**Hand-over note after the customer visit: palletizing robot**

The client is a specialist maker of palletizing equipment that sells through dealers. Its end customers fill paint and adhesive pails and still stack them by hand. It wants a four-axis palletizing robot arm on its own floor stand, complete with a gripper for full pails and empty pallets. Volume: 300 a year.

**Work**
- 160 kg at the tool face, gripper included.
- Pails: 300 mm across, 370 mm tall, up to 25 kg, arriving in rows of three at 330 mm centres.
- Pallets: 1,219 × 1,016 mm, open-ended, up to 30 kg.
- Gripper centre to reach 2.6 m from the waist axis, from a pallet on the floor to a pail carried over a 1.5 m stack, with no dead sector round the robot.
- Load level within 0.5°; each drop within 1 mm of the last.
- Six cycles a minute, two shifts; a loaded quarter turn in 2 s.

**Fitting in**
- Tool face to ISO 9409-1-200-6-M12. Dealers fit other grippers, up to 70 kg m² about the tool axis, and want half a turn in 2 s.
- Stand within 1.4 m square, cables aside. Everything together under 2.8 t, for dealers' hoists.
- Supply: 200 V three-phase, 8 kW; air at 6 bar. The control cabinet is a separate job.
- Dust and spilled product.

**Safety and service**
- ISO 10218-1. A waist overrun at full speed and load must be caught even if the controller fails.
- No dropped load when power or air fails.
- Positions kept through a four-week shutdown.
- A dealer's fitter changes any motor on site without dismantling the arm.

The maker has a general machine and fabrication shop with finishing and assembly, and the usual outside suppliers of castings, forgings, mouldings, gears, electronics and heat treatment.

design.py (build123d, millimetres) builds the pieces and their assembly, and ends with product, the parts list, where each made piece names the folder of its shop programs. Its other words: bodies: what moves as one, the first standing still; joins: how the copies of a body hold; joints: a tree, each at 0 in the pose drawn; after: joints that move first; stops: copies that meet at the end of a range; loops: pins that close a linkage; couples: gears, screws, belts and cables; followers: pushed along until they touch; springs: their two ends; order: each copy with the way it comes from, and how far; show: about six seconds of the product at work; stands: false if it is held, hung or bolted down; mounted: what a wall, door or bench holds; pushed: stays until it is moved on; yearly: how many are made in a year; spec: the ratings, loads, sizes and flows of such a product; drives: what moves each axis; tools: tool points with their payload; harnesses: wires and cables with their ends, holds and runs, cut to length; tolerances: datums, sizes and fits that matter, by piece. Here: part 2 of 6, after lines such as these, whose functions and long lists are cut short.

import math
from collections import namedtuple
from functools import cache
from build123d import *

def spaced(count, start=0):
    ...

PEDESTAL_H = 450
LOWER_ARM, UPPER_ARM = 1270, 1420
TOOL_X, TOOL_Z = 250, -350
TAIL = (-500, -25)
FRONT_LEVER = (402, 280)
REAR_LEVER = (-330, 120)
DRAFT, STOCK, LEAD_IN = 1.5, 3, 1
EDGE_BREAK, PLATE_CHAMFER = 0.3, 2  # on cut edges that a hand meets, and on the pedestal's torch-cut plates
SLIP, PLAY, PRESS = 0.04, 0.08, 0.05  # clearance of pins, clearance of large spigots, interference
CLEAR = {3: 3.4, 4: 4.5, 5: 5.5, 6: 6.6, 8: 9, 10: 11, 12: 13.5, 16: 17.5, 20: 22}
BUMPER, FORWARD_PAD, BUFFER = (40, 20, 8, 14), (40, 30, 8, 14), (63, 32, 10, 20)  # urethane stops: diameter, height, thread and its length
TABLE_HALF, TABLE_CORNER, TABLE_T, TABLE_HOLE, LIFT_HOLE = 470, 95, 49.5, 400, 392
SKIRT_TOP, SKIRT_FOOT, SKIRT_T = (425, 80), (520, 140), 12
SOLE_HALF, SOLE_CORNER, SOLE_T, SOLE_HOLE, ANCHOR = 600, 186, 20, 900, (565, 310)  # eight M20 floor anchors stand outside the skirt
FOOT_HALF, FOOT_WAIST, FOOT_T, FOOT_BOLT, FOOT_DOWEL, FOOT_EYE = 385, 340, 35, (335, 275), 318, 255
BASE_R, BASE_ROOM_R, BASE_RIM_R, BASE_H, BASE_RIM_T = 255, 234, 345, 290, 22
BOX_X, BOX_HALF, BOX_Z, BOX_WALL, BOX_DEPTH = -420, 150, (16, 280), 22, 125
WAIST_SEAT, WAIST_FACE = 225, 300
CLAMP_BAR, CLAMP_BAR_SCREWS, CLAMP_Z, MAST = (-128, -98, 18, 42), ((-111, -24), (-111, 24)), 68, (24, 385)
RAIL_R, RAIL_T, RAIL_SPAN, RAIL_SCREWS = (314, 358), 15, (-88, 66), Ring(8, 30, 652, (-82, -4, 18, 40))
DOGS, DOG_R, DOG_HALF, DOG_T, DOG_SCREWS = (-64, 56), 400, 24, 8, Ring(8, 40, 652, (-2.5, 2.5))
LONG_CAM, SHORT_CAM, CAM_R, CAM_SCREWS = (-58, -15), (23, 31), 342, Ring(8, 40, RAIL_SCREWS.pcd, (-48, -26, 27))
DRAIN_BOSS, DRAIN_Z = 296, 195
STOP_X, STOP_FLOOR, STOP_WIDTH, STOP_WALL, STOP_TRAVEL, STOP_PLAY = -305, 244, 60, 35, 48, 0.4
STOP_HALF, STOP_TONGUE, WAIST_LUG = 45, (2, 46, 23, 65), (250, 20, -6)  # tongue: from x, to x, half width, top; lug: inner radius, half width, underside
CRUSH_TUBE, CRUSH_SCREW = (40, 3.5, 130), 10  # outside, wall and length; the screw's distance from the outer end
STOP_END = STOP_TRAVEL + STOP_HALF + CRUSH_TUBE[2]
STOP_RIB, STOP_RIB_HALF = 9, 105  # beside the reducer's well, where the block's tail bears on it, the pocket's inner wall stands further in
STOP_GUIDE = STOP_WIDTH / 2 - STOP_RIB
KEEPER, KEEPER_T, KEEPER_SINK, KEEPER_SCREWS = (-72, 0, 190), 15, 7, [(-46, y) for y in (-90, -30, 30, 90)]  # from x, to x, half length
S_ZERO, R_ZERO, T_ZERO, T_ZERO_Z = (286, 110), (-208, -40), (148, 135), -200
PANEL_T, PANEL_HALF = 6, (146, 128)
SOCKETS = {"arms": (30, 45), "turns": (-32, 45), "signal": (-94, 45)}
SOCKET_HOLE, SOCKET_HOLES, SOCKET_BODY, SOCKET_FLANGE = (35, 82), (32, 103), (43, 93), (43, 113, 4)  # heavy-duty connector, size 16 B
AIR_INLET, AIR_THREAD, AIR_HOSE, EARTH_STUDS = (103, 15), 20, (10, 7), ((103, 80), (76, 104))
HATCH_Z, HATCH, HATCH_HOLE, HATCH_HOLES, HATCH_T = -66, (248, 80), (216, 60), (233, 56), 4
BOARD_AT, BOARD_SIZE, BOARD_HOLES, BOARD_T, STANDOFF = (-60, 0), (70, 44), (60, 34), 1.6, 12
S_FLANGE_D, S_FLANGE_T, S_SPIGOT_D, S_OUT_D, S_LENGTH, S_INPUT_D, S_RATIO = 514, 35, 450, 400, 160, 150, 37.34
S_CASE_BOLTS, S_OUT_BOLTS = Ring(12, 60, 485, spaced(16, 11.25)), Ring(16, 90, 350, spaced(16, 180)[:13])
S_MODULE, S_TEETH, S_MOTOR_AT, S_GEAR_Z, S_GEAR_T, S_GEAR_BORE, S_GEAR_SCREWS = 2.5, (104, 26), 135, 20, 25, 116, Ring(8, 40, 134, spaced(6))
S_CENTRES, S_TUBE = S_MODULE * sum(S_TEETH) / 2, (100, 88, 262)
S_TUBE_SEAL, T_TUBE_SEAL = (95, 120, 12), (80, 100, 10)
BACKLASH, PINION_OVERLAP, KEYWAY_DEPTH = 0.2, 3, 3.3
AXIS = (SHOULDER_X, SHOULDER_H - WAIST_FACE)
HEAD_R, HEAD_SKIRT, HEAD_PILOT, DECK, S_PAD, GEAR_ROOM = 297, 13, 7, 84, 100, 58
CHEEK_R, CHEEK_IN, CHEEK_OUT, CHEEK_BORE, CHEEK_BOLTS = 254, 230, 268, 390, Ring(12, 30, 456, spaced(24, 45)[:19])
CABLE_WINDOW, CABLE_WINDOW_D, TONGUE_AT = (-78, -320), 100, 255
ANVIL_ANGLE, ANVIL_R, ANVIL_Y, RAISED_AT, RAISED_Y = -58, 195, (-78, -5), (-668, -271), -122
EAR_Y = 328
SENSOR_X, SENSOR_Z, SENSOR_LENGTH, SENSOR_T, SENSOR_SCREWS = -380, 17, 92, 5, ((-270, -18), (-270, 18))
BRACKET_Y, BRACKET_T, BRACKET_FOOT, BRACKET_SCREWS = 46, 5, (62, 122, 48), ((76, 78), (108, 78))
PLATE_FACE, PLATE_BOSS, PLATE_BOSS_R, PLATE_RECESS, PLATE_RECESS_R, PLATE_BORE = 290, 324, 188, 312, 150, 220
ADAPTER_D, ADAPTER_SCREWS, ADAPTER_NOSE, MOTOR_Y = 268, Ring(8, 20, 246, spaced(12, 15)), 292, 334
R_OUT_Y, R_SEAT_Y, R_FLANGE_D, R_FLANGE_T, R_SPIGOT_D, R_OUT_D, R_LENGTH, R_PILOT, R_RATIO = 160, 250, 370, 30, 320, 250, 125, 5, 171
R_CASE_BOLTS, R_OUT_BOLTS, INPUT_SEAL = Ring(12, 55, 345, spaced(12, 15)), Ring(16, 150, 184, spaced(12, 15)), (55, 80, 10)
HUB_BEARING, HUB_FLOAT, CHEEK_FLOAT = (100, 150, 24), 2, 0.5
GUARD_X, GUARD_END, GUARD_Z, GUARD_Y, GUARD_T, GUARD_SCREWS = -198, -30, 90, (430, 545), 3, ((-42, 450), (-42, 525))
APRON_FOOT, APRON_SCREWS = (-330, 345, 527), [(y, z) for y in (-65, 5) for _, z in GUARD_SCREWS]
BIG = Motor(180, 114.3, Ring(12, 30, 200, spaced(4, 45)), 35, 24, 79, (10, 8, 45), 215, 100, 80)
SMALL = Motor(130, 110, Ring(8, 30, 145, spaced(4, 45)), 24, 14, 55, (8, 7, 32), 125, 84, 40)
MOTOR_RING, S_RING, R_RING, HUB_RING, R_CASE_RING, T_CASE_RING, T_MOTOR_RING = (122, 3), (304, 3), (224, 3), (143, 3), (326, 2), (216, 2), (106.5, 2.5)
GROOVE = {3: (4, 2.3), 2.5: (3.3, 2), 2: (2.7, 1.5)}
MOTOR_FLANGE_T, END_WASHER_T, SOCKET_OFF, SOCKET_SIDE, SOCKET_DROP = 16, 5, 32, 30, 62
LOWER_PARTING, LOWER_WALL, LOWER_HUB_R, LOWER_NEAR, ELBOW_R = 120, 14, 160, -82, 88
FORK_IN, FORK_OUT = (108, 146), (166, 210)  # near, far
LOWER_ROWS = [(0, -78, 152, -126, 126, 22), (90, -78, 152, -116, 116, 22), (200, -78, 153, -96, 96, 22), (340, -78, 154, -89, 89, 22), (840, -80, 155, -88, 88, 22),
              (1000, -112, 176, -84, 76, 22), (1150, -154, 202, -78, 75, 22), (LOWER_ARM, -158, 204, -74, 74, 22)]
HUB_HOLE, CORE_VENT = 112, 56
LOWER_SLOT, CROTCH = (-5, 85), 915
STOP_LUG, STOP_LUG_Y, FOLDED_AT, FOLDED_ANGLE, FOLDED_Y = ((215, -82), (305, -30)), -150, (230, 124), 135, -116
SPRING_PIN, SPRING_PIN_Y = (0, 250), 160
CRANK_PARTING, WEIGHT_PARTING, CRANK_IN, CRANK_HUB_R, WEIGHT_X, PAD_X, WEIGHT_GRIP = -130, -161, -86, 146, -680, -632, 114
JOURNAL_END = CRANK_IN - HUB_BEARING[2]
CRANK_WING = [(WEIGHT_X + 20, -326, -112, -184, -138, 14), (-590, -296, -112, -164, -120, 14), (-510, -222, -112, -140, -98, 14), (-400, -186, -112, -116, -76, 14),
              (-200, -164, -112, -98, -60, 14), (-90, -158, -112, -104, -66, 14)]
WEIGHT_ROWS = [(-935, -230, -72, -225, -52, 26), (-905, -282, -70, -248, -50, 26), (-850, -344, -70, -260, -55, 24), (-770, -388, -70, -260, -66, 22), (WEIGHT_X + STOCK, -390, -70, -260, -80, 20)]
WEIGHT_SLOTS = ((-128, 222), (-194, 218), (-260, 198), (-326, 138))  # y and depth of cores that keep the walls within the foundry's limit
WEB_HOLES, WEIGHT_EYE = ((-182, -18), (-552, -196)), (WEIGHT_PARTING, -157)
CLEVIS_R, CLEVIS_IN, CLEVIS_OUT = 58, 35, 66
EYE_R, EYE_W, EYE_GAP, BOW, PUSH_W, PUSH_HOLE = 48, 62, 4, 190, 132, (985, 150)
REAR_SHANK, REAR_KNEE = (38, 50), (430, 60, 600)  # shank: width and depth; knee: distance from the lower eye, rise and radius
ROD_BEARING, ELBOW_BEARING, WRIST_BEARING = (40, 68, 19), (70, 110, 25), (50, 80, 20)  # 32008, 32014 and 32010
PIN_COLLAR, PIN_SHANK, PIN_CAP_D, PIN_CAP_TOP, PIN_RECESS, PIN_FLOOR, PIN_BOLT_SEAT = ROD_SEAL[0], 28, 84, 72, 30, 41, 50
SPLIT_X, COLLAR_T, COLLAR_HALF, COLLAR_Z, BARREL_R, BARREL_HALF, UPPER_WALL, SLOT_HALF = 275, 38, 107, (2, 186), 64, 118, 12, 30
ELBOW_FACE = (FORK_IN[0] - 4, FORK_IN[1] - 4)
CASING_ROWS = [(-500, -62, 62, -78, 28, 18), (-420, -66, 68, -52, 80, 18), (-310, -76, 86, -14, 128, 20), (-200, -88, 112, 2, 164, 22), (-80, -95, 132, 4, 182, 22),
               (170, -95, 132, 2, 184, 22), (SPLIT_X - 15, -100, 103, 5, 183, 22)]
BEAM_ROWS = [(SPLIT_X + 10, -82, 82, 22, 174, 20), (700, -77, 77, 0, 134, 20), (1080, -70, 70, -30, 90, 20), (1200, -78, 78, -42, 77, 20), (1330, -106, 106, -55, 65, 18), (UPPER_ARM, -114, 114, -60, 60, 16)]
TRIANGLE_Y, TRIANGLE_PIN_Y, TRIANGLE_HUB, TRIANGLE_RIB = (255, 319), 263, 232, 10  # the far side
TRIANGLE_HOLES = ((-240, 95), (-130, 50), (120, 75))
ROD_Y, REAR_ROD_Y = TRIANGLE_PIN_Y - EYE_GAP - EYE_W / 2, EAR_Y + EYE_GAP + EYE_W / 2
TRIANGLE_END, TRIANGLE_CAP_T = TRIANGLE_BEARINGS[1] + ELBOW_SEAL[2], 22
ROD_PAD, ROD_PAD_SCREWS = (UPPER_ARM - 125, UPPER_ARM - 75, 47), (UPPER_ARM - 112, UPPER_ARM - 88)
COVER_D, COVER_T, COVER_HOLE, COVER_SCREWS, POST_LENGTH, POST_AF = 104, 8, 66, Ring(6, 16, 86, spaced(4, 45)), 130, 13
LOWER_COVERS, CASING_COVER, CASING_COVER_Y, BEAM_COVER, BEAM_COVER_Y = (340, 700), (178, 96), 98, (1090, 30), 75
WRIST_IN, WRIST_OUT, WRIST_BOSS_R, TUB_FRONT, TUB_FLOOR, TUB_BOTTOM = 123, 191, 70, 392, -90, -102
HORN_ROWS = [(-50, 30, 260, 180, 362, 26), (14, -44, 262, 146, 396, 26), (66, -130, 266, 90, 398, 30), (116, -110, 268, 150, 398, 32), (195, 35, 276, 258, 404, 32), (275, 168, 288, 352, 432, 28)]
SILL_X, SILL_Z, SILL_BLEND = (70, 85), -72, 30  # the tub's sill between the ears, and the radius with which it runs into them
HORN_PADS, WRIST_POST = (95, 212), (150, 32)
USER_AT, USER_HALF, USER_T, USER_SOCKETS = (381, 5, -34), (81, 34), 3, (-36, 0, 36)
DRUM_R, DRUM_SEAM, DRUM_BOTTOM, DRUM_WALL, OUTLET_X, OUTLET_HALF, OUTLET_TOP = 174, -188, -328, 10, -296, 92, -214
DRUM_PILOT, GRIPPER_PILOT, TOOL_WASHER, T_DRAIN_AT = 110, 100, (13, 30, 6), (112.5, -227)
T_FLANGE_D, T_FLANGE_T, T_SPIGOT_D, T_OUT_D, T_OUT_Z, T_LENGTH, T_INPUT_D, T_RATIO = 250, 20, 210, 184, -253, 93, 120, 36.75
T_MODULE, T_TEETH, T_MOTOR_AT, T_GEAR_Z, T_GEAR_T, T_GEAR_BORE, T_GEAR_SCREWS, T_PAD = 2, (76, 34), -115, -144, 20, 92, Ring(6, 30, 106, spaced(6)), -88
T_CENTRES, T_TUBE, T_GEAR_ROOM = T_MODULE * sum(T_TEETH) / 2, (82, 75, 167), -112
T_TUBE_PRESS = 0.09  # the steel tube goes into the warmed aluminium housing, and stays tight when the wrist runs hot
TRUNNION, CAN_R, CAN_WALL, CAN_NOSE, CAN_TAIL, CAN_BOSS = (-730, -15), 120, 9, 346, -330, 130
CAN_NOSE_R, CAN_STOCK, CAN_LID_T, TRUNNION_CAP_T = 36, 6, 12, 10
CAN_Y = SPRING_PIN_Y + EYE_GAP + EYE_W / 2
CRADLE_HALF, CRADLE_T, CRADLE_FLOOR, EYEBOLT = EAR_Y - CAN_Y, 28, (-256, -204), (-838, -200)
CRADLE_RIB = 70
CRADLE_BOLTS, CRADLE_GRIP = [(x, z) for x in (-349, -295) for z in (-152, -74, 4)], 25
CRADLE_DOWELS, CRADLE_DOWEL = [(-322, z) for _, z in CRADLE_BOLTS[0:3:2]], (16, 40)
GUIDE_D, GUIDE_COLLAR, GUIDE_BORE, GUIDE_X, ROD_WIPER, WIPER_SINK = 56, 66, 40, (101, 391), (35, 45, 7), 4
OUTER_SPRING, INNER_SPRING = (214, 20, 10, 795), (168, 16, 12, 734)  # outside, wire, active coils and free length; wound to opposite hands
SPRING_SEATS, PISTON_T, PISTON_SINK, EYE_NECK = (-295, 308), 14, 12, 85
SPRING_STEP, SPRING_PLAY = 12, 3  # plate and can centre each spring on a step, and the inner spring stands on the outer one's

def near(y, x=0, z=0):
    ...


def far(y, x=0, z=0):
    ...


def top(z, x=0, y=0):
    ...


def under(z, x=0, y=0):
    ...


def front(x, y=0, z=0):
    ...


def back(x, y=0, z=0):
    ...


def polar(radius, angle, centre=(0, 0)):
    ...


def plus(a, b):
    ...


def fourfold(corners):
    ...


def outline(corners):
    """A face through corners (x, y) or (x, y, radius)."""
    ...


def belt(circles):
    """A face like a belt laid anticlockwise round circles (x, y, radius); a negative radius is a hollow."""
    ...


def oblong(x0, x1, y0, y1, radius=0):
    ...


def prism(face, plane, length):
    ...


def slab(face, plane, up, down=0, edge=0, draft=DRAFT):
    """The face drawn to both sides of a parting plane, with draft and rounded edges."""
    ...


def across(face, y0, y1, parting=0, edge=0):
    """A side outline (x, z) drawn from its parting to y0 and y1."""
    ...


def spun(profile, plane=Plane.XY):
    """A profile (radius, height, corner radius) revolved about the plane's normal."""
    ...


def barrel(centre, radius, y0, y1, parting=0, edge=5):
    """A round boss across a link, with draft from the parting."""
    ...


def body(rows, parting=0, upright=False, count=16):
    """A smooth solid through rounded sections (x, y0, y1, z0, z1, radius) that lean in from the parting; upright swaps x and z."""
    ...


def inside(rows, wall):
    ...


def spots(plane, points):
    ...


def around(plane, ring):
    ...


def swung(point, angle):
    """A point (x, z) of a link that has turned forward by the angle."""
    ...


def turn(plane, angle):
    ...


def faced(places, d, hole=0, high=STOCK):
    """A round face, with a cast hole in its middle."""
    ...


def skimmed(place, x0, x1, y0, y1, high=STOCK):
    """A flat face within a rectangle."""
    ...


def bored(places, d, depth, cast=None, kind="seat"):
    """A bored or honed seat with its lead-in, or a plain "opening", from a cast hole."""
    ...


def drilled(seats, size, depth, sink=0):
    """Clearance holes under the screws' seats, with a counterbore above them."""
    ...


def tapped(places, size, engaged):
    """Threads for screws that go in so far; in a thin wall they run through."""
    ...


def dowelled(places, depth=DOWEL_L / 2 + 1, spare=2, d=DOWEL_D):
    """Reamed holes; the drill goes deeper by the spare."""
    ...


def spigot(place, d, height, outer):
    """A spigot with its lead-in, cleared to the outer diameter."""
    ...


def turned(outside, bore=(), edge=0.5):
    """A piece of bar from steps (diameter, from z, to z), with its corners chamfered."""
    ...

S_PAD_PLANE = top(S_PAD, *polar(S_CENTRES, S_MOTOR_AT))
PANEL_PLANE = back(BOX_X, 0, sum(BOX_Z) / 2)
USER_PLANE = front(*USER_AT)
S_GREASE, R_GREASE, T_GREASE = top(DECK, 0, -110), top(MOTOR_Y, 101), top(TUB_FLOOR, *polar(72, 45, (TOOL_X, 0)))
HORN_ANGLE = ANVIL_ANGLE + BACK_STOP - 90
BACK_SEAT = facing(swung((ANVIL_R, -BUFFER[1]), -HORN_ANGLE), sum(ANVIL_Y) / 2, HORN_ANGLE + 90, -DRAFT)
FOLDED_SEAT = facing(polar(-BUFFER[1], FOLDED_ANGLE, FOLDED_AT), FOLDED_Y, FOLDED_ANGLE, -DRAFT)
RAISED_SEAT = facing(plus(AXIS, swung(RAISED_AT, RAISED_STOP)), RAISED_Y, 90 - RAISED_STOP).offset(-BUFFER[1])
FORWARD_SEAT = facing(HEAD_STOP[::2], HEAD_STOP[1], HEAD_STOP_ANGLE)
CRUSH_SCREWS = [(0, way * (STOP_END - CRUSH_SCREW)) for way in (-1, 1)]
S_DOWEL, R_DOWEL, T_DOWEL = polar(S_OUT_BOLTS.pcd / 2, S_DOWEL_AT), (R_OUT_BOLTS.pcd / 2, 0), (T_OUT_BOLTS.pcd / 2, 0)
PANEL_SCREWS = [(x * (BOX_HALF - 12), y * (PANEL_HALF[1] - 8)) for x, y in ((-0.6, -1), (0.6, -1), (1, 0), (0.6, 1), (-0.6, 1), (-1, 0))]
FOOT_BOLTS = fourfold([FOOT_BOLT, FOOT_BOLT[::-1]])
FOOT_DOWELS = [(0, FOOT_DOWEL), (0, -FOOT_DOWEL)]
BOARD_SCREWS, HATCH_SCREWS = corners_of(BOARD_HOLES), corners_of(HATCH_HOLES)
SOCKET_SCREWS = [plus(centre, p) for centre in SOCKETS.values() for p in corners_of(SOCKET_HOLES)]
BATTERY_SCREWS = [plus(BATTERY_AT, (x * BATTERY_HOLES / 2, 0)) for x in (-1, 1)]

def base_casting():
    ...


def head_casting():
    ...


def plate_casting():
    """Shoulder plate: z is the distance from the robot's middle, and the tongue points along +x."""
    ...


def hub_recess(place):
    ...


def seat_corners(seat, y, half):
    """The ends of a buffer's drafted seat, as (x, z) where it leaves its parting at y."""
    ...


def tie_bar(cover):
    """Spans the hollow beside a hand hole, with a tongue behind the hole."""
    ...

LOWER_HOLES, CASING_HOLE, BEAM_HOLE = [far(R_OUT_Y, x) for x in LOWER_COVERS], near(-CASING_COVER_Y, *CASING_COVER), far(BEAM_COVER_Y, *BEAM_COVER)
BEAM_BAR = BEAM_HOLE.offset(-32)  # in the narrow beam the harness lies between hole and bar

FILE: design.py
@cache
def lower_arm_skin():
    (x0, z0), (x1, z1) = STOP_LUG
    (a, b), (tip, root) = seat_corners(FOLDED_SEAT, -50, 44), seat_corners(BACK_SEAT, ANVIL_Y[1], 38)
    lug = outline([(x0, z0, 14), (x1, z0, 14), (x1, a[1] - 22, 14), (*a, 12), (*b, 12), (x1 - 48, b[1] - 40, 14), (x1 - 48, z1, 14), (x0, z1, 14)])
    horn = outline([(*tip, 8), polar(-40, HORN_ANGLE, root), swung((75, -92), -HORN_ANGLE), (*polar(30, HORN_ANGLE - 90, tip), 12)])
    with BuildPart() as part:
        add(body(LOWER_ROWS, LOWER_PARTING, count=24))
        add(spun([(0, LOWER_NEAR), (130, LOWER_NEAR, 16), (LOWER_HUB_R - 1, 100, 60), (LOWER_HUB_R, LOWER_PARTING), (LOWER_HUB_R - 2, R_OUT_Y + 5 + STOCK, 5), (0, R_OUT_Y + 5 + STOCK)], far(0)))
        add(hub_recess(far(R_OUT_Y)), mode=Mode.SUBTRACT)
        add(barrel((LOWER_ARM, 0), ELBOW_R, -FORK_OUT[0] - STOCK, FORK_OUT[1] + STOCK, LOWER_PARTING))
        add(across(belt([(*SPRING_PIN, 44), (0, 60, 90)]), 95, 150, LOWER_PARTING, 10))
        add(barrel(SPRING_PIN, 36, LOWER_PARTING, SPRING_PIN_Y + STOCK, LOWER_PARTING, 3))
        add(slab(lug, near(-50), -50 - STOP_LUG_Y, edge=4))
        add(slab(horn, near(ANVIL_Y[1]), ANVIL_Y[1] - ANVIL_Y[0]))
        add(Solid.make_cone(57, 56, LOWER_NEAR + 4 - JOURNAL_END + STOCK, near(LOWER_NEAR + 4)))
        for x in LOWER_COVERS:
            add(barrel((x, 0), COVER_D / 2 + 2, LOWER_PARTING, R_OUT_Y + STOCK, LOWER_PARTING, 2))
    return part.part


@cache
def lower_arm_room():
    """The hollow of the arm, with the cable slot in the hub and the gap of the fork."""
    gap = [(CROTCH, -12, 84, -130, 130, 20), (CROTCH + 80, -62, 112, -130, 130, 20), *((x, -FORK_IN[0], FORK_IN[1], -130, 130, 20) for x in (CROTCH + 200, LOWER_ARM + 130))]
    rows = inside(LOWER_ROWS[:5], LOWER_WALL)
    with BuildPart() as part:
        add(body([(-70, -60, 112, -70, 70, 30), (20, -62, 114, -100, 100, 16), (130, -63, 118, -88, 88, 10), *rows[3:], (CROTCH - 18, -70, 144, -72, 70, 8)], 40, count=24))
        add(body(gap, 40, count=24))
        add(prism(outline([(95, -210, 20), (95, -60, 20), (-20, 60, 20), (-100, 200, 20), (-230, 100, 20), (-230, -210, 20)]), near(LOWER_SLOT[1]), LOWER_SLOT[1] - LOWER_SLOT[0]))
        add(prism(oblong(-4, 76, -62, 58, 18), front(CROTCH - 40), 60))
        add([tie_bar(cover) for cover in LOWER_HOLES], mode=Mode.SUBTRACT)
    return part.part


@cache
def lower_arm_casting():
    return (lower_arm_skin() - lower_arm_room()).solid()


@cache
def crank_casting():
    web = belt([(0, 0, 130), (-400, 238, -310), (-650, -168, 22), (-650, -240, 22), (-380, -480, -300)])
    ears = belt([(*TAIL, CLEVIS_R - 3), (-505, -104, 22), (-385, -98, 24), (-330, -62, 26)])
    seat = HUB_BEARING[1] / 2 - STOCK
    with BuildPart() as part:
        add(across(web, -157, CRANK_IN - 1, CRANK_PARTING, 10))
        add(barrel((0, 0), CRANK_HUB_R, -R_OUT_Y - R_PILOT - STOCK, CRANK_IN, CRANK_PARTING))
        add(body(CRANK_WING, CRANK_PARTING))
        add(across(outline([(WEIGHT_X - 12, -272, 6), (PAD_X, -272, 18), (PAD_X, -84, 22), (WEIGHT_X - 12, -84, 6)]), -336, -80, CRANK_PARTING))
        add(across(outline([(PAD_X - 20, -268, 6), (PAD_X + 22, -268, 12), (PAD_X + 62, -134, 14), (PAD_X - 20, -134, 6)]), -330, -296, -313, 5))
        add(across(ears, CRANK_PARTING, CLEVIS_OUT - 4, CRANK_PARTING, 10))
        add(barrel(TAIL, CLEVIS_R + 2, -CLEVIS_OUT - STOCK - 10, CLEVIS_OUT + STOCK))
        split(bisect_by=front(WEIGHT_X - STOCK))
        add(hub_recess(near(-R_OUT_Y)), mode=Mode.SUBTRACT)
        add(spun([(0, -190), (HUB_HOLE / 2, -190), (HUB_HOLE / 2, JOURNAL_END - 14), (68, JOURNAL_END - 6), (68, JOURNAL_END + STOCK), (seat, JOURNAL_END + STOCK), (seat, -70), (0, -70)], far(0)),
            mode=Mode.SUBTRACT)
        add([cast_hole(far(CRANK_PARTING, *centre), 30, 50) for centre in WEB_HOLES], mode=Mode.SUBTRACT)
        add(prism(belt([(-600, -24, 58), (-490, -24, 58), (-340, 6, 58), (-480, 100, 60)]), near(-CLEVIS_OUT - STOCK), 200), mode=Mode.SUBTRACT)
        add(prism(belt([(-640, TAIL[1], 66), (*TAIL, 66), (-250, 40, 66), (-450, 150, 60)]), near(CLEVIS_IN), 2 * CLEVIS_IN), mode=Mode.SUBTRACT)
    return part.part


def weight_slots():
    return [prism(oblong(y - 10, y + 10, -228 + depth / 10, -96, 9), front(WEIGHT_X - depth), depth + 10) for y, depth in WEIGHT_SLOTS]


@cache
def weight_casting():
    with BuildPart() as part:
        add(body(WEIGHT_ROWS, WEIGHT_PARTING))
        add(across(oblong(WEIGHT_ROWS[0][0] + 0.1, 0, -300, 0), -400, -60, WEIGHT_PARTING), mode=Mode.INTERSECT)
        add(weight_slots(), mode=Mode.SUBTRACT)
    return part.part


def cast_hole(place, d, reach=30):
    """A hole that widens to both sides of the parting."""
    return spun([(0, -reach), (d / 2 + 2, -reach), (d / 2, 0), (d / 2 + 2, reach), (0, reach)], place)


def eyes(length):
    return [barrel((x, 0), EYE_R + 1, -EYE_W / 2 - STOCK, EYE_W / 2 + STOCK, edge=3) for x in (0, length)]


@cache
def push_rod_casting():
    outer, inner = BOW + PUSH_W / 2, BOW - PUSH_W / 2
    with BuildPart() as part:
        add(across(belt([(0, 0, EYE_R - 2), (430, inner - 500, -500), (LOWER_ARM - 430, inner - 500, -500), (LOWER_ARM, 0, EYE_R - 2),
                         (LOWER_ARM - 380, outer - 260, 260), (380, outer - 260, 260)]), -21, 21, edge=9))
        add(eyes(LOWER_ARM))
        add(cast_hole(far(0, *PUSH_HOLE), 40), mode=Mode.SUBTRACT)
    return part.part


def rod_casting(length, half_width, half_height, rise=0):
    """A levelling rod; its shank may rise toward the second eye."""
    def row(x, wide, high, lift):
        return x, -wide, wide, lift - high, lift + high, 0.6 * min(wide, high)

    neck = 25
    with BuildPart() as part:
        add(body([row(36, 19, neck, 0), row(90, 19, neck, 0), row(250, half_width, half_height, rise / 4), row(length - 260, half_width, half_height, rise),
                  row(length - 120, 20, neck, rise * 0.8), row(length - 36, 19, neck, 0)], count=36))
        add(eyes(length))
    return part.part


@cache
def front_rod_casting():
    return (rod_casting(UPPER_ARM, 23, 38, 24) + across(oblong(*ROD_PAD[:2], 10, ROD_PAD[2], 5), -10, 10, edge=2)).solid()


@cache
def rear_rod_casting():
    (x, rise, radius), (width, depth) = REAR_KNEE, REAR_SHANK
    inner, outer = ([(0, z), (x, rise + z, radius + z), (LOWER_ARM, z)] for z in (-depth / 2, depth / 2))
    with BuildPart() as part:
        add(across(outline(inner + outer[::-1]), -width / 2, width / 2, edge=8))
        add(eyes(LOWER_ARM))
    return part.part


@cache
def casing_skin():
    with BuildPart() as part:
        add(body(CASING_ROWS))
        add(barrel(TAIL, CLEVIS_R, -CLEVIS_OUT - STOCK, CLEVIS_OUT + STOCK))
        add(across(belt([(0, 0, 80), (150, 45, 30), (-108, 50, 30)]), -92, 127, edge=10))
        add(barrel((0, 0), ELBOW_R - 2, -ELBOW_FACE[0] - STOCK, ELBOW_FACE[1] + STOCK))
        add(body([(x, -COLLAR_HALF, COLLAR_HALF, *COLLAR_Z, 22) for x in (SPLIT_X - 34, SPLIT_X + STOCK)], count=2))
        add(barrel(CASING_COVER, COVER_D / 2 + 4, -CASING_COVER_Y - STOCK, 0, edge=2))
        add(slab(outline([(-8, 60, 6), (78, 40, 6), (100, 124, 8), (62, 150, 8), (14, 150, 8)]), near(-86), ELBOW_FACE[0] - 88, edge=3))
    return part.part


@cache
def casing_room():
    """The hollow of the casing, with the cable slot under the elbow."""
    rows, slot = inside(CASING_ROWS, UPPER_WALL), (74 - ELBOW_FACE[0], ELBOW_FACE[1] - 74)
    with BuildPart() as part:
        add(body([(-405, -50, 52, 26, 74, 8), *rows[2:6], (215, -82, 104, 16, 170, 10), (SPLIT_X - 28, -68, 68, 36, 160, 10), (SPLIT_X + 50, -68, 68, 36, 160, 10)], count=24))
        for side, y in zip((near, far), slot):
            add(Solid.make_cylinder(74, 80, side(y).offset(2)), mode=Mode.SUBTRACT)
        add(across(oblong(-170, 205, -140, 90, 20), *slot))
        add(tie_bar(CASING_HOLE), mode=Mode.SUBTRACT)
    return part.part


@cache
def tail_gap():
    return across(belt([(*TAIL, 68), (-590, -130, 40), (-330, -110, 95)]), -CLEVIS_IN, CLEVIS_IN)


@cache
def casing_casting():
    return (casing_skin() - casing_room() - tail_gap()).solid()


@cache
def beam_skin():
    with BuildPart() as part:
        add(body(BEAM_ROWS, count=24))
        add(body([(x, -COLLAR_HALF, COLLAR_HALF, *COLLAR_Z, 22) for x in (SPLIT_X - STOCK, SPLIT_X + COLLAR_T)], count=2))
        add(barrel((UPPER_ARM, 0), BARREL_R + 1, -BARREL_HALF - STOCK, BARREL_HALF + STOCK))
        add(barrel(BEAM_COVER, COVER_D / 2 + 2, 0, BEAM_COVER_Y + STOCK, edge=2))
    return part.part


@cache
def beam_room():
    """The hollow of the beam, with the cable window in the barrel."""
    rows = inside(BEAM_ROWS, UPPER_WALL)
    with BuildPart() as part:
        add(body([(SPLIT_X - 50, -69, 69, 37, 166, 8), *rows[1:4], (UPPER_ARM - 70, -92, 92, -43, 50, 8)], count=24))
        add(across(outline([(UPPER_ARM - 100, -36, 12), (UPPER_ARM + 20, -36, 20), (UPPER_ARM + 110, -80, 14), (UPPER_ARM + 110, 110, 14), (UPPER_ARM - 58, 110, 14),
                            (UPPER_ARM - 52, 42, 12), (UPPER_ARM - 100, 42, 12)]), -SLOT_HALF, SLOT_HALF, edge=9))
        add(tie_bar(BEAM_BAR), mode=Mode.SUBTRACT)
    return part.part


@cache
def beam_casting():
    return (beam_skin() - beam_room()).solid()


@cache
def triangle_casting():
    y0, y1 = TRIANGLE_Y
    mid = (y0 + y1) / 2
    with BuildPart() as part:
        add(across(belt([(0, 0, 92), (*FRONT_LEVER, 45), (-213, 1172, -1000), (*REAR_LEVER, 42)]), y0 + 6, y1 - 10, mid, 10))
        add(barrel((0, 0), 84, TRIANGLE_HUB - STOCK, TRIANGLE_END + STOCK, mid))
        add(barrel(FRONT_LEVER, 50, TRIANGLE_PIN_Y - STOCK, y1 - 6, mid))
        add(barrel(FRONT_LEVER, 32, mid, EAR_Y, mid))
        add(barrel(REAR_LEVER, 34, mid, EAR_Y + STOCK, mid, 2))
        for centre in TRIANGLE_HOLES:
            add(cast_hole(far(mid, *centre), 40), mode=Mode.SUBTRACT)
    return part.part


def horn_pockets():
    wide = outline([(150, 42, 20), (383, 42, 20), (386, 192, 20), (286, 192, 20), (150, 86, 20)])
    return slab(wide, near(290), 92, edge=8), slab(oblong(351, 379, 56, 180, 12), near(210), 110)


@cache
def wrist_casting():
    motor, pilot = polar(T_CENTRES, T_MOTOR_AT, (TOOL_X, 0)), T_SPIGOT_D / 2 - STOCK
    profile = belt([(0, 0, 58), (90, TUB_BOTTOM + 36, 40), (TUB_FRONT - 20, TUB_BOTTOM + 16, 20), (TUB_FRONT - 22, 90, 22)])
    plan = outline([(-90, -200), (420, -200), (420, 20), (372, 208, 110), (130, 208, 60), (60, 184, 60), (-90, 184)])
    room = outline([(SILL_X[1], -160, 20), (125, -176.5, 20), (TUB_FRONT - 22, -176.5, 30), (TUB_FRONT - 22, 60, 60), (345, 190, 80), (125, 190, 30), (SILL_X[1], 140, 20)])
    leg = SILL_BLEND + 2
    blend = [(0, 0, SILL_BLEND), (-leg, 0, 0), (-leg, -10, 0), (4, -10, 0), (4, leg, 0), (0, leg, 0)]
    mouth = outline([(-100, -WRIST_IN), (80, -WRIST_IN, 30), (128, -176.5, 40), (340, -176.5, 36), (340, 170, 90), (128, 170, 25), (90, WRIST_IN, 20), (-100, WRIST_IN)])
    rod_way = belt([(*polar(40, 190, FRONT_LEVER), 50), (*FRONT_LEVER, 38), *((*polar(reach, angle, FRONT_LEVER), 44) for reach, angle in ((200, 48), (260, 130), (300, 194)))])
    with BuildPart() as part:
        add(across(profile, 3 - WRIST_OUT, 220, edge=10) & prism(plan, top(-120), 260))
        add(body(HORN_ROWS, ROD_Y, upright=True) - prism(outline([(150, -56), (300, -56), (300, 44)]), front(0), 450))
        add(barrel(FRONT_LEVER, CLEVIS_R + 3, ROD_Y - CLEVIS_OUT - STOCK, ROD_Y + CLEVIS_OUT + STOCK, ROD_Y))
        add(barrel((0, 0), WRIST_BOSS_R + 2, -WRIST_OUT - STOCK, WRIST_OUT + STOCK))
        add(spun([(0, DRUM_SEAM - STOCK), (DRUM_R, DRUM_SEAM - STOCK), (DRUM_R, -118, 8), (163, -116), (162, -95), (0, -95)], top(0, TOOL_X)))
        for y in HORN_PADS:
            add(slab(oblong(y - 14, y + 14, 22, 108, 12), front(TUB_FRONT - 10), 28, edge=5))
        add(prism(room, top(TUB_FLOOR), 135), mode=Mode.SUBTRACT)
        add(prism(mouth, top(30), 300), mode=Mode.SUBTRACT)
        add(slab(outline([(78, 128, 10), (150, 150, 60), (290, 150, 40), (318, 196, 10), (110, 196, 10)]), top(34), 12, 12, edge=8))
        add(prism(outline([(-100, -130), (60, -130), (SILL_X[0], SILL_Z, 10), (110, SILL_Z), (110, 40), (-100, 40)]), near(WRIST_IN), 2 * WRIST_IN), mode=Mode.SUBTRACT)
        for way in (1, -1):
            add(prism(outline([(way * y, z, r) for y, z, r in blend]), front(SILL_X[0], way * WRIST_IN, SILL_Z), SILL_X[1] - SILL_X[0]))
        add(prism(outline([(-150, -72, 12), (90, -72, 8), (90, 4, 8), (-120, 4, 30)]), front(USER_AT[0]), 40), mode=Mode.SUBTRACT)
        add(prism(oblong(-56, 56, -22, 22, 10), USER_PLANE.offset(-30), 40), mode=Mode.SUBTRACT)
        add(spun([(0, CLEVIS_OUT + STOCK), (53, CLEVIS_OUT + STOCK, 2), (66, 160), (0, 160)], near(ROD_Y, *FRONT_LEVER)), mode=Mode.SUBTRACT)
        for pocket in horn_pockets():
            add(pocket, mode=Mode.SUBTRACT)
        relief = Plane.XZ * outline([(130, -200), (163, -200), (161, -126, 10), (132, -126, 10)])
        add(turn(top(0, TOOL_X), T_MOTOR_AT + 30) * Solid.revolve(relief, 300, Axis.Z), mode=Mode.SUBTRACT)
        for gap in (rod_way, Pos(*FRONT_LEVER) * Face(Wire.make_circle(EYE_R + 7))):
            add(prism(gap, near(ROD_Y + CLEVIS_IN), 2 * CLEVIS_IN), mode=Mode.SUBTRACT)
        add(prism(oblong(-57, 57, -57, 57, 7), top(TUB_FLOOR - 5, *motor), T_PAD + STOCK - TUB_FLOOR + 5))
        add(spun([(0, TUB_FLOOR - 5), (59, TUB_FLOOR - 5), (58, T_PAD + STOCK), (0, T_PAD + STOCK)], top(0, TOOL_X)))
        add(spun([(0, -200), (pilot, -200), (pilot, -156), (86, -154), (84, T_GEAR_ROOM, 4), (T_TUBE[0] / 2 - STOCK, T_GEAR_ROOM), (T_TUBE[0] / 2 - STOCK, -70), (0, -70)], top(0, TOOL_X)),
            mode=Mode.SUBTRACT)  # gear room
        add(spun([(0, -161), (41, -161, 3), (41, -70), (0, -70)], top(0, *motor)), mode=Mode.SUBTRACT)
    return part.part


def hose_tunnel():
    return prism(oblong(-24, 24, DRUM_BOTTOM + 14, T_OUT_Z - 10, 14), back(0), -OUTLET_X - 40)


@cache
def drum_casting():
    floor, rim = DRUM_BOTTOM + 16, DRUM_SEAM - 3
    with BuildPart() as part:
        add(spun([(0, DRUM_BOTTOM - STOCK), (130, DRUM_BOTTOM - STOCK), (132, DRUM_BOTTOM + 4), (DRUM_R - 3, DRUM_BOTTOM + 4, 16), (DRUM_R, OUTLET_TOP + STOCK), (DRUM_R - 1, rim), (0, rim)]))
        add(slab(oblong(OUTLET_X, -100, -OUTLET_HALF, OUTLET_HALF, 18), under(OUTLET_TOP + STOCK), OUTLET_TOP + STOCK - DRUM_BOTTOM - 5, edge=10))
        add(spun([(0, rim + 5), (0, T_OUT_Z + R_PILOT + STOCK), (102, T_OUT_Z + R_PILOT + STOCK), (105, floor, 8), (DRUM_R - DRUM_WALL - 4, floor, 10), (DRUM_R - DRUM_WALL, rim + 5)]), mode=Mode.SUBTRACT)
        add(prism(belt([(T_ZERO[0], 0, 12), (T_ZERO[0] + 8, 0, 13)]), turn(top(floor - 2), T_ZERO[1]), T_ZERO_Z - floor + 2))
        add(Solid.make_cylinder(DRUM_PILOT / 2 - STOCK, 110, top(DRUM_BOTTOM - 10)), mode=Mode.SUBTRACT)
        add(hose_tunnel(), mode=Mode.SUBTRACT)
        add(slab(oblong(OUTLET_X + 14, -DRUM_R - 8, -62, 62, 16), under(OUTLET_TOP + 10), OUTLET_TOP + 13 - floor, edge=6), mode=Mode.SUBTRACT)
    return part.part


SPRING_PILOTS = [outside - 2 * wire - SPRING_PLAY for outside, wire, *_ in (OUTER_SPRING, INNER_SPRING)]


def can_room(beyond=10):
    bore, seat, nose = CAN_R - CAN_WALL, SPRING_SEATS[1], GUIDE_D / 2 - STOCK
    steps = [(d / 2 - n, seat - (k + n) * SPRING_STEP, 1 + 2 * n) for k, d in enumerate(SPRING_PILOTS) for n in (0, 1)]
    return spun([(0, CAN_TAIL - beyond), (bore, CAN_TAIL - beyond), (bore, seat, 4), *steps, (nose, steps[-1][1]), (nose, CAN_NOSE + beyond), (0, CAN_NOSE + beyond)], front(0))


@cache
def can_casting():
    """Balancer can: x runs from the trunnion toward the lower arm."""
    seat = SPRING_SEATS[1]
    with BuildPart() as part:
        add(spun([(0, CAN_TAIL - STOCK), (CAN_R + 8, CAN_TAIL - STOCK), (CAN_R + 8, CAN_TAIL + 24, 4), (CAN_R, CAN_TAIL + 32, 6), (CAN_R, seat + 14, 18), (CAN_NOSE_R + 1, seat + 18, 6),
                  (CAN_NOSE_R, CAN_NOSE + STOCK), (0, CAN_NOSE + STOCK)], front(0)))
        add(barrel((0, 0), 42, -CAN_BOSS - STOCK, CAN_BOSS + STOCK, edge=3))
        add(across(outline([(88, 100, 8), (132, 100, 8), (128, 142, 12), (92, 142, 12)]), -26, 26, edge=5))
        add(can_room(), mode=Mode.SUBTRACT)
    return part.part


@cache
def cradle_casting():
    low, high = CRADLE_FLOOR
    x, z = TRUNNION
    inner = CAN_Y - CRADLE_HALF
    near_wall = outline([(-866, low, 14), (-620, low, 14), (-620, -150, 40), (x + 40, z + 54, 45), (x - 58, z + 54, 45), (x - 68, EYEBOLT[1], 10), (-866, EYEBOLT[1], 9)])
    far_wall = outline([(-866, low, 14), (-620, low, 60), (-520, -180, 80), (-272, -180, 20), (-272, 40, 20), (x - 50, z + 55, 50), (-866, -200, 30)])
    ribs = [outline([(x + 56, 38), (x + 56, 22), (-280, 22), (-280, 38)]), outline([(x + 62, -40), (x + 62, -58), (-280, -58), (-280, -40)]),
            outline([(-800, low + 28), (-800, low + 6), (-640, low + 6, 60), (-480, -128, 80), (-280, -128), (-280, -106), (-488, -106, 80), (-648, low + 28, 60)])]
    rise = outline([(-860, EAR_Y + 10), (-276, EAR_Y + 10), (-276, EAR_Y + CRADLE_T + 30), (-380, EAR_Y + CRADLE_T + CRADLE_RIB - 1, 60), (-640, EAR_Y + CRADLE_T + CRADLE_RIB - 1, 60)])
    with BuildPart() as part:
        add(slab(near_wall, near(inner), CRADLE_T - 2, edge=6))
        add(slab(far_wall, near(EAR_Y + 2), 0, CRADLE_T - 4, edge=6))
        add(prism(oblong(-860, -626, low + 2, high, 10), near(EAR_Y + 10), 2 * CRADLE_HALF + 20))
        add(slab(outline([(-850, low + 8, 10), (-635, low + 8, 40), (-525, -170, 60), (-385, -170, 10), (-385, 30, 6), (x + 60, 30, 6), (x + 60, z - 62, 30), (x - 75, z - 62, 10), (-850, -195, 20)]),
                 near(EAR_Y + 20), 0, CRADLE_T, edge=4))
        for rib in ribs:
            add(slab(rib, near(EAR_Y + CRADLE_T - 12), 0, CRADLE_RIB + 12) & prism(rise, top(low - 10), 400))
        add(slab(oblong(-372, -274, -176, 36, 16), near(EAR_Y + 6), 6 + STOCK))
        for side in (near, far):
            add(spun([(0, 8), (46, 8), (45, CRADLE_T + STOCK, 2), (0, CRADLE_T + STOCK)], side(CAN_Y, x, z).offset(CRADLE_HALF)))
    return part.part


# Pedestal

def octagon(half, corner):
    return outline(fourfold([(half, half - corner), (half - corner, half)]))


def outer_edges(plate):
    return [edge for face in plate.faces().filter_by(Plane.XY) for edge in face.outer_wire().edges()]


def table_outline():
    with BuildSketch() as sketch:
        add(octagon(TABLE_HALF, TABLE_CORNER))
        Circle(TABLE_HOLE / 2, mode=Mode.SUBTRACT)
    return sketch.face()


def make_table():
    with BuildPart() as part:
        extrude(table_outline(), amount=TABLE_T)
        chamfer(outer_edges(part), PLATE_CHAMFER)
        tapped(spots(top(TABLE_T), FOOT_BOLTS + fourfold([(LIFT_HOLE, LIFT_HOLE)])), 20, 28)
        dowelled(spots(top(TABLE_T), FOOT_DOWELS), spare=0)
    return part.part


def sole_outline():
    with BuildSketch() as sketch:
        add(octagon(SOLE_HALF, SOLE_CORNER))
        Circle(SOLE_HOLE / 2, mode=Mode.SUBTRACT)
    return sketch.face()


def make_sole():
    with BuildPart() as part:
        extrude(sole_outline(), amount=SOLE_T)
        chamfer(outer_edges(part), PLATE_CHAMFER)
        drilled(spots(top(SOLE_T), fourfold([ANCHOR, ANCHOR[::-1]])), 20, SOLE_T)
    return part.part


def skirt(corner):
    """A panel of the skirt: its distance from the middle at the foot, its lean, its half widths and its length."""
    (r0, w0), (r1, w1) = (((2 * h - c) / math.sqrt(2), c / math.sqrt(2)) if corner else (h, h - c) for h, c in (SKIRT_FOOT, SKIRT_TOP))
    height = PEDESTAL_H - TABLE_T - SOLE_T
    lean = math.atan2(r0 - r1, height)
    return r0, math.degrees(lean), w0, w1, height / math.cos(lean) - SKIRT_T * math.tan(lean)


def make_skirt(corner=False):
    _, _, w0, w1, length = skirt(corner)
    with BuildPart() as part:
        extrude(outline([(-w0, 0), (w0, 0), (w1, length), (-w1, length)]), amount=SKIRT_T)
    return part.part

# Base

def make_base():
    half = FOOT_HALF + 5
    with BuildPart() as part:
        add(base_casting())
        for face in (under(0), top(BASE_H)):
            for side in spots(face, [(-half / 2, 0), (half / 2, 0)]):
                skimmed(side, -half / 2 - 10, half / 2 + 10, -half, half)
        dowelled(spots(under(0), FOOT_DOWELS))
        tapped(spots(under(CLAMP_BAR[2]), CLAMP_BAR_SCREWS), 8, 11)
        drilled(spots(top(FOOT_T - 2), FOOT_BOLTS), 20, FOOT_T - 2, sink=3)
        faced(top(WAIST_SEAT), S_FLANGE_D + 4, S_SPIGOT_D - 2 * STOCK)
        bored(top(WAIST_SEAT), S_SPIGOT_D, 52)
        tapped(around(top(WAIST_SEAT), S_CASE_BOLTS), 12, S_CASE_BOLTS.length - S_FLANGE_T)
        tapped(around(top(BASE_H), RAIL_SCREWS) + around(top(BASE_H), CAM_SCREWS) + [p for a in DOGS for p in around(turn(top(BASE_H), a), DOG_SCREWS)], 8, BASE_RIM_T)
        skimmed(PANEL_PLANE, -BOX_HALF - 4, BOX_HALF + 4, -PANEL_HALF[1] - 8, PANEL_HALF[1] + 8)
        tapped(spots(PANEL_PLANE, PANEL_SCREWS), 6, 12)
        tapped(spots(top(FOOT_T), fourfold([(FOOT_EYE, FOOT_EYE)])), 20, FOOT_T)  # for the four eyebolts by which the robot is slung
        skimmed(top(STOP_FLOOR, STOP_X), -STOP_WIDTH / 2, STOP_GUIDE, -STOP_END, STOP_END, high=BASE_H - STOP_FLOOR)
        for ends in ((-STOP_END, -STOP_RIB_HALF), (STOP_RIB_HALF, STOP_END)):  # room for the tubes' folds
            skimmed(top(STOP_FLOOR, STOP_X), 0, STOP_WIDTH / 2, *ends, high=BASE_H - STOP_FLOOR)
        tapped(spots(top(STOP_FLOOR, STOP_X), CRUSH_SCREWS), 8, 15)
        tapped(spots(top(BASE_H, STOP_X), KEEPER_SCREWS), 12, 27)
        dowelled(top(BASE_H, *polar(*S_ZERO)))
        drilled(far(DRAIN_BOSS, 0, DRAIN_Z), 16, DRAIN_BOSS - S_SPIGOT_D / 2 + 2)
    return part.part


def ring_sector(inner, outer, span):
    with BuildSketch() as sketch:
        Circle(outer)
        Circle(inner, mode=Mode.SUBTRACT)
        add(outline([(0, 0), *(polar(600, a) for a in (span[0], sum(span) / 2, span[1]))]), mode=Mode.INTERSECT)
    return sketch.face()


def make_cam_rail():
    with BuildPart() as part:
        extrude(ring_sector(*RAIL_R, RAIL_SPAN), amount=RAIL_T)
        drilled(around(top(RAIL_T), RAIL_SCREWS) + around(top(RAIL_T), CAM_SCREWS) + [p for a in DOGS for p in around(turn(top(RAIL_T), a), DOG_SCREWS)], 8, RAIL_T)
    return part.part


def make_cam_strip(span):
    with BuildPart() as part:
        with BuildSketch():
            add(ring_sector(RAIL_R[0], CAM_R, span))
            pierce([polar(CAM_SCREWS.pcd / 2, a) for a in CAM_SCREWS.angles if span[0] < a < span[1]], CLEAR[8])
        extrude(amount=DOG_T)
    return part.part


def stop_outlines():
    """The stop block's foot and its tongue, from above."""
    x0, x1, half, _ = STOP_TONGUE
    return oblong(STOP_PLAY - STOP_WIDTH / 2, STOP_GUIDE - STOP_PLAY, -STOP_HALF, STOP_HALF, 3), oblong(x0, x1, -half, half, 3)


def make_stop_block():
    (foot, tongue), deep = stop_outlines(), BASE_H - STOP_FLOOR
    with BuildPart() as part:
        extrude(foot, amount=deep - STOP_PLAY)
        extrude(tongue & foot, amount=STOP_TONGUE[3])
        extrude(top(deep + 1) * tongue, amount=STOP_TONGUE[3] - deep - 1)
    return part.part


def make_stop_keeper():
    x0, x1, half = KEEPER
    side = [(x1, half, 4), (-STOP_WIDTH / 2 - 24, half, 6), (x0, KEEPER_SCREWS[-1][1] + 20, 10)]
    with BuildPart() as part:
        extrude(outline(side + [(x, -y, r) for x, y, r in side[::-1]]), amount=KEEPER_T)
        drilled(spots(top(KEEPER_T - KEEPER_SINK), KEEPER_SCREWS), 12, KEEPER_T - KEEPER_SINK, sink=KEEPER_SINK)
    return part.part


def make_crush_tube():
    d, wall, length = CRUSH_TUBE
    with BuildPart() as part:
        with BuildSketch():
            Circle(d / 2)
            Circle(d / 2 - wall, mode=Mode.SUBTRACT)
        extrude(amount=length)
        drilled(far(d / 2, 0, CRUSH_SCREW), 8, d)
    return part.part


def pierce(points, d):
    """Round holes in the sketch that is being drawn."""
    add([Pos(*p) * Face(Wire.make_circle(d / 2)) for p in points], mode=Mode.SUBTRACT)


def make_dog():
    with BuildPart() as part:
        with BuildSketch():
            add(outline([(RAIL_R[0] - 2, -DOG_HALF - 4, 3), (RAIL_R[1], -DOG_HALF - 4, 10), (DOG_R, -14, 8), (DOG_R, 14, 8), (RAIL_R[1], DOG_HALF + 4, 10), (RAIL_R[0] - 2, DOG_HALF + 4, 3)]))
            pierce([polar(DOG_SCREWS.pcd / 2, a) for a in DOG_SCREWS.angles], CLEAR[8])
        extrude(amount=DOG_T)
    return part.part


def make_panel():
    with BuildPart() as part:
        with BuildSketch():
            RectangleRounded(2 * PANEL_HALF[0] + 6, 2 * PANEL_HALF[1] + 6, 16)
            with Locations(*SOCKETS.values()):
                RectangleRounded(*SOCKET_HOLE, 3, mode=Mode.SUBTRACT)
            with Locations((0, HATCH_Z)):
                RectangleRounded(*HATCH_HOLE, 6, mode=Mode.SUBTRACT)
            pierce(PANEL_SCREWS, CLEAR[6])
            pierce([AIR_INLET], AIR_THREAD + 0.4)
        extrude(amount=PANEL_T)
        tapped(spots(top(PANEL_T), SOCKET_SCREWS), 4, PANEL_T)
        tapped(spots(top(PANEL_T, 0, HATCH_Z), HATCH_SCREWS), 5, PANEL_T)
        tapped(spots(top(PANEL_T), EARTH_STUDS), 6, PANEL_T)
    return part.part


def make_hatch():
    """Carries the battery and its board, so that both come out with the connector plate in place."""
    with BuildPart() as part:
        with BuildSketch():
            RectangleRounded(*HATCH, 8)
            pierce(HATCH_SCREWS, CLEAR[5])
        extrude(amount=HATCH_T)
        tapped(spots(top(HATCH_T, *BOARD_AT), BOARD_SCREWS), 3, HATCH_T)
        tapped(spots(top(HATCH_T), BATTERY_SCREWS), 4, HATCH_T)
    return part.part


def make_board():
    with BuildPart() as part:
        with BuildSketch():
            Rectangle(*BOARD_SIZE)
            pierce(BOARD_SCREWS, 3.2)
        extrude(amount=BOARD_T)
    return part.part


# Waist and wrist gearing

def gear_outline(module, teeth):
    """Involute teeth of 20 degrees, the first on +x."""
    pitch, pressure = module * teeth / 2, math.radians(20)
    base, root, tip = pitch * math.cos(pressure), pitch - 1.25 * module, pitch + module

    def half(r):
        roll = math.acos(min(base / r, 1))
        return math.degrees((math.pi * module / 2 - BACKLASH) / (2 * pitch) + math.tan(pressure) - pressure - math.tan(roll) + roll)

    edges = []
    for a in spaced(teeth):
        rising, falling = ([polar(r, a + way * half(r)) for r in (root, pitch, tip)] for way in (-1, 1))
        for points in (rising, (rising[2], polar(tip, a), falling[2]), falling[::-1], (falling[0], polar(root, a + 180 / teeth), polar(root, a + 360 / teeth - half(root)))):
            edges.append(Edge.make_three_point_arc(*points))
    return Face(Wire(edges))


def centre_gear(module, teeth, width, bore, screws):
    with BuildPart() as part:
        turned([(module * (teeth + 2), 0, width)], [(bore, 0, width)])
        add(prism(Face(Wire.make_circle(module * teeth)) - gear_outline(module, teeth), top(-1), width + 2), mode=Mode.SUBTRACT)
        drilled(around(top(width), screws), screws.size, width)
    return part.part


def make_waist_gear():
    return centre_gear(S_MODULE, S_TEETH[0], S_GEAR_T, S_GEAR_BORE, S_GEAR_SCREWS)


def make_wrist_gear():
    return centre_gear(T_MODULE, T_TEETH[0], T_GEAR_T, T_GEAR_BORE, T_GEAR_SCREWS)


def keyway(motor, z, length):
    """DIN 6885 keyway in a hub."""
    return prism(oblong(0, motor.shaft / 2 + KEYWAY_DEPTH, -motor.key[0] / 2, motor.key[0] / 2), top(z), length)


def pinion_length(motor):
    return motor.reach - motor.collar + 2


def pinion(module, teeth, width, motor):
    length = pinion_length(motor)
    with BuildPart() as part:
        turned([(module * (teeth + 2), 0, width), (motor.shaft + 18, width, length)], [(motor.shaft, 0, length)])
        add(prism(Face(Wire.make_circle(module * teeth)) - gear_outline(module, teeth), top(-1), width + 2), mode=Mode.SUBTRACT)
        add(keyway(motor, 0, length), mode=Mode.SUBTRACT)
    return part.part


def make_waist_pinion():
    return pinion(S_MODULE, S_TEETH[1], S_GEAR_T + PINION_OVERLAP, BIG)


def make_wrist_pinion():
    return pinion(T_MODULE, T_TEETH[1], T_GEAR_T + PINION_OVERLAP, SMALL)


def cable_tube(outside, bore, length, grip, seal, press=PRESS):
    with BuildPart() as part:
        turned([(seal[0], -length, -grip - 5), (outside + 6, -grip - 5, -grip), (outside + press, -grip, -1)], [(bore, -length, -1)], edge=1)
    return part.part


def make_waist_tube():
    return cable_tube(*S_TUBE, S_PAD - GEAR_ROOM, S_TUBE_SEAL)


def make_wrist_tube():
    return cable_tube(*T_TUBE, T_PAD - T_GEAR_ROOM, T_TUBE_SEAL, T_TUBE_PRESS)


# Turning head and shoulder

def pin_seat(place):
    """The seat and thread of an overhung rod pin."""
    bored(place, ROD_BEARING[0], PIN_SHANK + 1, cast=0)
    tapped(place.offset(-PIN_SHANK - 1), 12, 21)


def make_head():
    with BuildPart() as part:
        add(head_casting())
        faced(under(-HEAD_PILOT), S_OUT_D + 36, S_OUT_D - 2 * STOCK)
        faced(under(0), S_OUT_D - 4, 280)
        bored(under(-HEAD_PILOT), S_OUT_D, HEAD_PILOT)
        drilled(around(top(DECK - 17), S_OUT_BOLTS), 16, DECK - 17, sink=18)
        skimmed(S_PAD_PLANE, -92, 92, -92, 92)
        faced(top(S_PAD), 156, S_TUBE[0] - 2 * STOCK)
        bored(top(S_PAD), S_TUBE[0], S_PAD - GEAR_ROOM + 1)
        bored(S_PAD_PLANE, BIG.pilot, 6, cast=80)
        tapped(around(S_PAD_PLANE, BIG.bolts), 12, BIG.bolts.length - MOTOR_FLANGE_T)
        tapped(spots(top(DECK), BRACKET_SCREWS + SENSOR_SCREWS), 8, 14)
        tapped(FORWARD_SEAT, *FORWARD_PAD[2:])
        tapped(S_GREASE, 8, DECK - GEAR_ROOM)
        tapped(RAISED_SEAT, *BUFFER[2:])
        dowelled(under(0, *S_DOWEL))
        dowelled(top(DECK, *polar(*S_ZERO)), DECK - HEAD_SKIRT + 2)
        for side, way in ((near, 1), (far, -1)):
            face = turn(side(0, *AXIS).offset(CHEEK_OUT), way * TONGUE_AT)
            faced(face, 2 * CHEEK_R + 3, CHEEK_BORE - 2 * STOCK)
            bored(face, CHEEK_BORE + CHEEK_FLOAT * (side is near), 63, cast=CHEEK_BORE - 2 * STOCK)
            tapped(around(face, CHEEK_BOLTS), 12, 21)
            dowelled(spots(side(0, *AXIS).offset(CHEEK_OUT), [R_ZERO]), CHEEK_OUT - CHEEK_IN + 2)
        ear = far(EAR_Y, *plus(AXIS, REAR_LEVER))
        skimmed(ear, -50, 70, -50, 312)
        pin_seat(ear)
        tapped([far(EAR_Y, *plus(AXIS, p)) for p in CRADLE_BOLTS], 16, 30)
        dowelled([far(EAR_Y, *plus(AXIS, p)) for p in CRADLE_DOWELS], CRADLE_DOWEL[1] / 2 + 3, spare=0, d=CRADLE_DOWEL[0])
    return part.part


def make_shoulder_plate():
    with BuildPart() as part:
        add(plate_casting())
        faced(under(R_SEAT_Y), CHEEK_BORE + 10, R_SPIGOT_D - 2 * STOCK)
        spigot(under(R_SEAT_Y), CHEEK_BORE - 2 * PLAY, CHEEK_OUT - R_SEAT_Y, 2 * CHEEK_R + 4)
        bored(under(R_SEAT_Y), R_SPIGOT_D, 32, cast=R_SPIGOT_D - 10)
        tapped(around(under(R_SEAT_Y), R_CASE_BOLTS), 12, R_CASE_BOLTS.length - R_FLANGE_T)
        faced(top(PLATE_RECESS), ADAPTER_D + 8, PLATE_BORE - 10)
        bored(top(PLATE_RECESS), PLATE_BORE, 25, cast=PLATE_BORE - 10)
        width, depth = GROOVE[R_RING[1]]
        bored(top(PLATE_RECESS), R_RING[0] + width, depth, cast=PLATE_BORE - 10, kind="opening")
        tapped(around(turn(top(PLATE_RECESS), TONGUE_AT), ADAPTER_SCREWS), 8, 11)
        drilled(around(top(PLATE_FACE - 13), CHEEK_BOLTS), 12, PLATE_FACE - 13 - CHEEK_OUT, sink=14)
    return part.part


def make_motor_adapter():
    seal = ADAPTER_NOSE + INPUT_SEAL[2]
    with BuildPart() as part:
        turned([(110, ADAPTER_NOSE, PLATE_RECESS - 8), (PLATE_BORE - PLAY, PLATE_RECESS - 8, PLATE_RECESS), (ADAPTER_D, PLATE_RECESS, MOTOR_Y)],
               [(INPUT_SEAL[1] - PRESS, ADAPTER_NOSE, seal), (64, seal, MOTOR_Y - 6), (BIG.pilot, MOTOR_Y - 6, MOTOR_Y)], edge=1)
        drilled(around(top(MOTOR_Y - 13), ADAPTER_SCREWS), 8, MOTOR_Y - 13 - PLATE_RECESS, sink=13)
        tapped(around(top(MOTOR_Y), BIG.bolts), 12, BIG.bolts.length - MOTOR_FLANGE_T)
        tapped(R_GREASE, 8, MOTOR_Y - PLATE_RECESS + 8)
    return part.part


def bent(path, thickness, radius):
    """The section of a bent sheet: the path is its inside line, and turns left at right angles."""
    points = [Vector(*p) for p in path]
    normals = [(b - a).normalized().cross(Vector(0, 0, 1)) * thickness for a, b in zip(points, points[1:])]
    shifts = [normals[0], *(a + b for a, b in zip(normals, normals[1:])), normals[-1]]
    rounds = [0, *[1] * (len(path) - 2), 0]
    return outline([((p + s).X, (p + s).Y, k * (radius + thickness)) for p, s, k in zip(points, shifts, rounds)] + [(p.X, p.Y, k * radius) for p, k in zip(points, rounds)][::-1])


def make_guard():
    """Guard over the near motor's plugs; z is the distance from the robot's middle."""
    with BuildPart() as part:
        extrude(top(GUARD_Y[0]) * bent([(GUARD_END, GUARD_Z), (GUARD_X, GUARD_Z), (GUARD_X, -GUARD_Z), (GUARD_END, -GUARD_Z)], GUARD_T, GUARD_T), amount=GUARD_Y[1] - GUARD_Y[0])
        for x, z in GUARD_SCREWS:
            add(Solid.make_cylinder(CLEAR[6] / 2, 400, near(200, x, z)), mode=Mode.SUBTRACT)
        holes(spots(front(GUARD_X), APRON_SCREWS), CLEAR[6], GUARD_T)
    return part.part
